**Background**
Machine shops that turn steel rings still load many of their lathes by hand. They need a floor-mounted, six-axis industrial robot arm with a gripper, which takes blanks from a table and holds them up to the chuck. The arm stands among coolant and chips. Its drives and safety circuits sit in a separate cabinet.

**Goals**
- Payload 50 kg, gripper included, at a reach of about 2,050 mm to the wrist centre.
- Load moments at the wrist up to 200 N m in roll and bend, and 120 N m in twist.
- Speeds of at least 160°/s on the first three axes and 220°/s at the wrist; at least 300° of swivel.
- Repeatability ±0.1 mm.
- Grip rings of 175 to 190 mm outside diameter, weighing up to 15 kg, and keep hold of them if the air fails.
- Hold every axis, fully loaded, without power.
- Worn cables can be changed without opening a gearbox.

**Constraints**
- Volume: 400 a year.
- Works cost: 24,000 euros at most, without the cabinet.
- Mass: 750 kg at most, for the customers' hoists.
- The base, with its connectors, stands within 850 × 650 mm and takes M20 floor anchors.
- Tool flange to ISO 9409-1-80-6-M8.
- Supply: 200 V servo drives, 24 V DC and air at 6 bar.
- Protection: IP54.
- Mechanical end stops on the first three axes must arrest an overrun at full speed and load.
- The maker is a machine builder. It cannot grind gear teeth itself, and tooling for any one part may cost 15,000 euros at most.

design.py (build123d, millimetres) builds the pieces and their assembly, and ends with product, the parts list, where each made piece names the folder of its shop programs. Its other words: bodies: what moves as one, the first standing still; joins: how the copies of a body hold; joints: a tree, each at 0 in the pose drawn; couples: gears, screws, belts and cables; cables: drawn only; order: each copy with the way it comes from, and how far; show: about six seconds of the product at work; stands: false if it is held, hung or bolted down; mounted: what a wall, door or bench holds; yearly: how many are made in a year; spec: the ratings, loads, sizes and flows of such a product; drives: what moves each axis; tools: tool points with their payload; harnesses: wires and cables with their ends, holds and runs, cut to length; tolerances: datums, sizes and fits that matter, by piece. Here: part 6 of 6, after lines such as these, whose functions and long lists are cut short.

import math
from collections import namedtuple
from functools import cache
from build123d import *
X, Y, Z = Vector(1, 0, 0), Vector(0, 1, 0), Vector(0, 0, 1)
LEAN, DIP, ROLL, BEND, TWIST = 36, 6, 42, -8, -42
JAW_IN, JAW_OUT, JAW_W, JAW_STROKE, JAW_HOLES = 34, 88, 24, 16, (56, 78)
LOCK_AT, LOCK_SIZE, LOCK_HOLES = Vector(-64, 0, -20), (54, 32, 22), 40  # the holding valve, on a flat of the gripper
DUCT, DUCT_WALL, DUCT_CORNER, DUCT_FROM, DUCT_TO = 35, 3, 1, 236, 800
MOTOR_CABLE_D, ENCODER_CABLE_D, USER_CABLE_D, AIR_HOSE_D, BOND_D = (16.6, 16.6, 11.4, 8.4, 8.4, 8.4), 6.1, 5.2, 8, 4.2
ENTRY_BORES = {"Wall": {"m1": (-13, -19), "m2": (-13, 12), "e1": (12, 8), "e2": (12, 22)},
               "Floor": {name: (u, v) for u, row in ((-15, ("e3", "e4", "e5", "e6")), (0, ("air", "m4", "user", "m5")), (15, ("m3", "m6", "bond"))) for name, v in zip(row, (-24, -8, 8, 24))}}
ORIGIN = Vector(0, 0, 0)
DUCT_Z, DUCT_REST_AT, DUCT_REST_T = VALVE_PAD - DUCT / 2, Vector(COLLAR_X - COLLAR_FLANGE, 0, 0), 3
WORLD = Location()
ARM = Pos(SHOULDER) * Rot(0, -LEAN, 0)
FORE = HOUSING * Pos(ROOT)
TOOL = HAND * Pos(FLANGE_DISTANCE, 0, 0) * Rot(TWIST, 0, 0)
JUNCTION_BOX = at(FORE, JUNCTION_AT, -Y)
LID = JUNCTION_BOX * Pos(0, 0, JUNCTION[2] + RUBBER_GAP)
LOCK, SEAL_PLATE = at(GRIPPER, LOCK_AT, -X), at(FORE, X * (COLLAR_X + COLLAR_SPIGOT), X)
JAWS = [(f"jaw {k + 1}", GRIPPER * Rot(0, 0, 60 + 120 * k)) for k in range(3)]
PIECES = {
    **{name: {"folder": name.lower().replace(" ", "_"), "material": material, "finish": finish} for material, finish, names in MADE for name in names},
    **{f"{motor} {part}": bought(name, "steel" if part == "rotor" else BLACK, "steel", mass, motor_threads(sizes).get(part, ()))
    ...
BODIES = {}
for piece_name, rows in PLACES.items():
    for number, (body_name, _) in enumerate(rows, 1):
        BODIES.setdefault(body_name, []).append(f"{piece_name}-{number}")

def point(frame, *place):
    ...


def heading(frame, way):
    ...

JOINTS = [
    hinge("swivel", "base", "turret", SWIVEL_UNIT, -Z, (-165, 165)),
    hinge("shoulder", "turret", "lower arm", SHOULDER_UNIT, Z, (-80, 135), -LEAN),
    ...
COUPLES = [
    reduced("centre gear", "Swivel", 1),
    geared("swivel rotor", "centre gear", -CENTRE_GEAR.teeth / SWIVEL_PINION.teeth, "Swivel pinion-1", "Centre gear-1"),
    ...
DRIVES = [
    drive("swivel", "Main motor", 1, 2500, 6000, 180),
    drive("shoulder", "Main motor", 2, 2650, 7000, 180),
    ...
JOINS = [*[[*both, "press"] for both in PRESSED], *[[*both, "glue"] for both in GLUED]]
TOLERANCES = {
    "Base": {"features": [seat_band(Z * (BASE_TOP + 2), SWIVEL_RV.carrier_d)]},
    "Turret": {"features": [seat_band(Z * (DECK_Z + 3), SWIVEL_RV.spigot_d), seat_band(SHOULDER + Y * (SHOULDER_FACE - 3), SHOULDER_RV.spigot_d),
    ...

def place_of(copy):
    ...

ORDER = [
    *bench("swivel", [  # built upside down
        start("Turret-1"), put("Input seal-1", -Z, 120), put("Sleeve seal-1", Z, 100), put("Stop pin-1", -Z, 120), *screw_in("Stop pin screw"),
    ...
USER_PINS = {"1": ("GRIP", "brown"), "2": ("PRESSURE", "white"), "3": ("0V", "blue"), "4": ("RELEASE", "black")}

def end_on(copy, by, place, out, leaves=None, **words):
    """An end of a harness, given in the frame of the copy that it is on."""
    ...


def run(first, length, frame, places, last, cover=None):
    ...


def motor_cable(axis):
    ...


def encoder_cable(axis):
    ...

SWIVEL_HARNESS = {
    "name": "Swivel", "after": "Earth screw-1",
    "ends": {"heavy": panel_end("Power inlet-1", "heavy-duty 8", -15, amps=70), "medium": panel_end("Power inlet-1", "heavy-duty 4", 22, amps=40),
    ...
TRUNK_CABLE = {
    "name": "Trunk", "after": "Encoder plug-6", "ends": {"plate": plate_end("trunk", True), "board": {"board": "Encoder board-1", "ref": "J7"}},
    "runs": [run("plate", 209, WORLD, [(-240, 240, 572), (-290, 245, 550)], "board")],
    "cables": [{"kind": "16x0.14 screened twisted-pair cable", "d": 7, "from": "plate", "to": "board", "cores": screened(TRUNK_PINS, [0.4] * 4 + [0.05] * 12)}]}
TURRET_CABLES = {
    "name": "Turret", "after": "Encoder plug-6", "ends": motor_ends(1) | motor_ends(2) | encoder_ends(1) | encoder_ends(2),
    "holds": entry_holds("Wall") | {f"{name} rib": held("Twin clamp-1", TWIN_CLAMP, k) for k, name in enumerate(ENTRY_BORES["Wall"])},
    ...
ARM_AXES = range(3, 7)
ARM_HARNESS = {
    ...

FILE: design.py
    "runs": [
        *[run(f"p{axis}", length, WORLD, [], f"m{axis} entry") for axis, length in zip(ARM_AXES, (245, 265, 250, 220))],
        *[run(f"b{axis}", length, WORLD, [], f"e{axis} entry") for axis, length in zip(ARM_AXES, (204, 214, 220, 238))],
        *[run(name, length, WORLD, [], f"{name} entry") for name, length in (("user", 290), ("air", 335), ("bond", 245))],
        *[run(f"{name} entry", length, WORLD, [], "gather") for name, length in zip(ENTRY_BORES["Floor"], (87, 92, 100, 110, 88, 90, 100, 104, 84, 92, 100))],
        run("gather", 570, WORLD, [(-328, 325, 250), (-340, 385, 320), (-342, 390, 440), (-300, 390, 540)], "mast", "grey sleeve"),
        run("mast", 830, WORLD, [(-60, 400, 520), (100, 395, 470), (190, 360, 540), (90, 330, 650)], "guard foot", "grey sleeve"),
        run("guard foot", 164, ARM, [], "guard head", "grey sleeve"),
        run("guard foot", 125, ARM, [], "guard earth"),
        # the loop stands out behind the elbow, to give the elbow motor's cable its bending radius
        run("guard head", 920, ARM, [(-44, 330, 650), (-85, 335, 850), (-5, 305, 990), (105, 280, 915)], "stay", "grey sleeve"),
        run("stay", 395, FORE, [(250, 235, 45), (295, 130, 95)], "saddle", "grey sleeve"),
        run("stay", 330, FORE, [(220, 240, 25), (195, 165, 70)], "m5"),
        run("stay", 455, FORE, [(215, 250, 40), (165, 180, 115), (30, 135, 125)], "e5"),
        run("saddle", 270, FORE, [(290, -90, 112), (240, -118, 165), (198, -90, 195)], "regulator"),
        run("saddle", 410, FORE, [(290, -95, 60), (245, -122, -30), (205, -112, -92)], "apron", "grey sleeve"),
        run("saddle", 410, FORE, [(305, -95, 55), (260, -135, -30), (215, -150, -115)], "box", "grey sleeve"),
        run("apron", 230, FORE, [(110, -130, -50), (65, -150, 25)], "m4"),
        run("apron", 300, FORE, [(110, -140, -45), (10, -135, -10), (-44, -127, 40)], "e4"),
        run("apron", 114, FORE, [], "m6"),
        run("apron", 225, FORE, [(75, -112, -68), (0, -80, -66)], "e6"),
        run("apron", 350, FORE, [(90, -110, -70), (0, -110, -55), (-110, -88, -62)], "m3"),
        run("apron", 330, FORE, [(110, -135, -60), (0, -170, -66), (-65, -171, -100)], "e3")],
    "wires": [["PE", "bond.1", "guard earth.1", "4 mm2 flex green-yellow"]],
    "cables": [*[cable(axis) for axis in ARM_AXES for cable in (motor_cable, encoder_cable)],
               {"kind": "4x0.34 robot cable", "d": USER_CABLE_D, "from": "user", "to": "box", "cores": [[net, pin, pin, colour, 0.1] for pin, (net, colour) in USER_PINS.items()]},
               {"kind": "PU hose", "d": AIR_HOSE_D, "from": "air", "to": "regulator"}]}
VALVE_HARNESS = {
    "name": "Valve",
    "ends": {"box": end_on("Valve socket-1", "M12 4", Z * 14, Z, X - Y, keyed="B-coded"), "valve": end_on("Valve-1", "lead", (0, 40, 44), Z, pitch=1.5)},
    "runs": [run("valve", 620, FORE, [(110, 30, 270), (200, -30, 260), (255, -100, 150), (235, -125, 20), (190, -108, -60)], "box")],
    "cables": [{"kind": "4x0.34 cable", "d": 5.2, "from": "box", "to": "valve", "cores": [[net, pin, pin, colour, 0.1] for pin, (net, colour) in USER_PINS.items()]}]}
JUNCTION_HARNESS = {
    "name": "Junction", "after": "@junction box",
    "ends": {"in": end_on("User socket-2", "lead", Z * -12, -Z, pitch=2), "out": end_on("Valve socket-1", "lead", Z * -12, -Z, pitch=2),
             "lower": end_on("Terminal strip-1", "spring", (0, -4, -20), -Z, pitch=5, row=heading(LID, X)),
             "upper": end_on("Terminal strip-1", "spring", (0, 4, -20), -Z, pitch=5, row=heading(LID, X))},
    "runs": [run(socket, 150, JUNCTION_BOX, [(0, side * 20, 14), (40, side * 14, 14)], row) for socket, row, side in (("in", "lower", -1), ("out", "upper", 1))],
    "wires": [[net, f"{socket}.{pin}", f"{row}.{pin}", f"0.34 mm2 {colour}", 0.1] for socket, row in (("in", "lower"), ("out", "upper")) for pin, (net, colour) in USER_PINS.items()]}
AIR_LINES = {
    "name": "Air",
    "ends": {"regulator": end_on("Regulator-1", "fitting", (-15, 0, 25), -X), "supply": end_on("Valve-1", "fitting", (15, -20, 30), X),
             **{f"valve {port}": end_on("Valve-1", "fitting", (15, y, 34), X) for port, y in (("A", -5), ("B", 5))},
             **{f"coupler {port}": end_on("Hose coupler-1", "fitting", (42, y, DUCT / 2), -X) for port, y in (("A", -5), ("B", 5))}},
    "runs": [run("regulator", 73, FORE, [], "supply"),
             *[{"via": run(f"valve {port}", 727, FORE, [(175, y, 202), (217, y, 173), (250, y, DUCT_Z), (DUCT_TO, y, DUCT_Z)], f"coupler {port}"), "in": "Duct-1"}
               for port, y in (("A", -5), ("B", 5))]],
    "cables": [{"kind": "PU hose", "d": 6, "from": first, "to": last} for first, last in (("regulator", "supply"), ("valve A", "coupler A"), ("valve B", "coupler B"))]}
HARNESSES = [SWIVEL_HARNESS, TRUNK_CABLE, TURRET_CABLES, ARM_HARNESS, VALVE_HARNESS, JUNCTION_HARNESS, AIR_LINES]

# The twin recoil hose takes lines A and B from the coupler to the gripper's holding valve, and stretches as the wrist turns.
COIL_D, COIL_TURNS, HOSE_D = 28, 36, 6

COIL_LINE = Spline((557, 105, 1490), (557, 112, 1420), (573, 85, 1315), (605, 20, 1222), (675, 10, 1168), (752, 10, 1150), (850, 10, 1166), (905, 10, 1215))


def coil_point(step, shift):
    """Four to a turn, each with its direction."""
    share, angle = step / 4 / COIL_TURNS, 90 * step
    along = COIL_LINE % share
    out = along.cross(Y).normalized().rotate(Axis(ORIGIN, along), angle)
    return ["forearm", point(WORLD, COIL_LINE @ share + out * COIL_D / 2 + along * shift), heading(WORLD, along.cross(out) + along / 4)]


CABLES = [{"d": HOSE_D, "finish": "#0c5a54 plastic", "through": [
    ["forearm", point(place_of("Hose coupler-1"), 51, 15, 10 - 2 * shift), heading(FORE, Y)], *[coil_point(step, shift) for step in range(4 * COIL_TURNS + 1)],
    ["tool", point(LOCK, 0, -2 * shift, LOCK_SIZE[2] + 6), heading(LOCK, -Z)]]} for shift in (-HOSE_D / 2, HOSE_D / 2)]


def grip(stroke):
    return {body: -stroke for body, _ in JAWS}


product = {
    "name": "Six-axis industrial robot arm, 50 kg payload, with a three-jaw gripper",
    "yearly": 400,
    "pieces": PIECES,
    "bodies": BODIES,
    "joins": JOINS,
    "joints": JOINTS,
    "couples": COUPLES,
    "drives": DRIVES,
    "tools": [{"on": "Tool flange-1", "at": point(TOOL), "payload_kg": 50}],
    "order": ORDER,
    "tolerances": TOLERANCES,
    "harnesses": HARNESSES,
    "cables": CABLES,
    "show": [
        {"move": {"swivel": -35, "shoulder": 62, "elbow": -44, "roll": -ROLL, "bend": -16, "twist": -TWIST}, "seconds": 1.5},
        {"move": grip(JAW_STROKE), "seconds": 0.5},
        {"move": {"shoulder": 30, "elbow": -34, "bend": 6}, "seconds": 0.8},
        {"move": {"swivel": 60, "shoulder": 58, "elbow": -62, "roll": 30, "bend": 40, "twist": 60}, "seconds": 1.5},
        {"move": grip(0), "seconds": 0.5},
        {"move": {"swivel": 0, "shoulder": 0, "elbow": 0, "roll": 0, "bend": 0, "twist": 0}, "seconds": 1.4},
    ],
    "stands": False,
    "mounted": ["Base-1"],
    "spec": {"grams": 654000, "volts": 200, "ip": 54},  # 640 kg, and 14 kg of gripper and dress pack
}
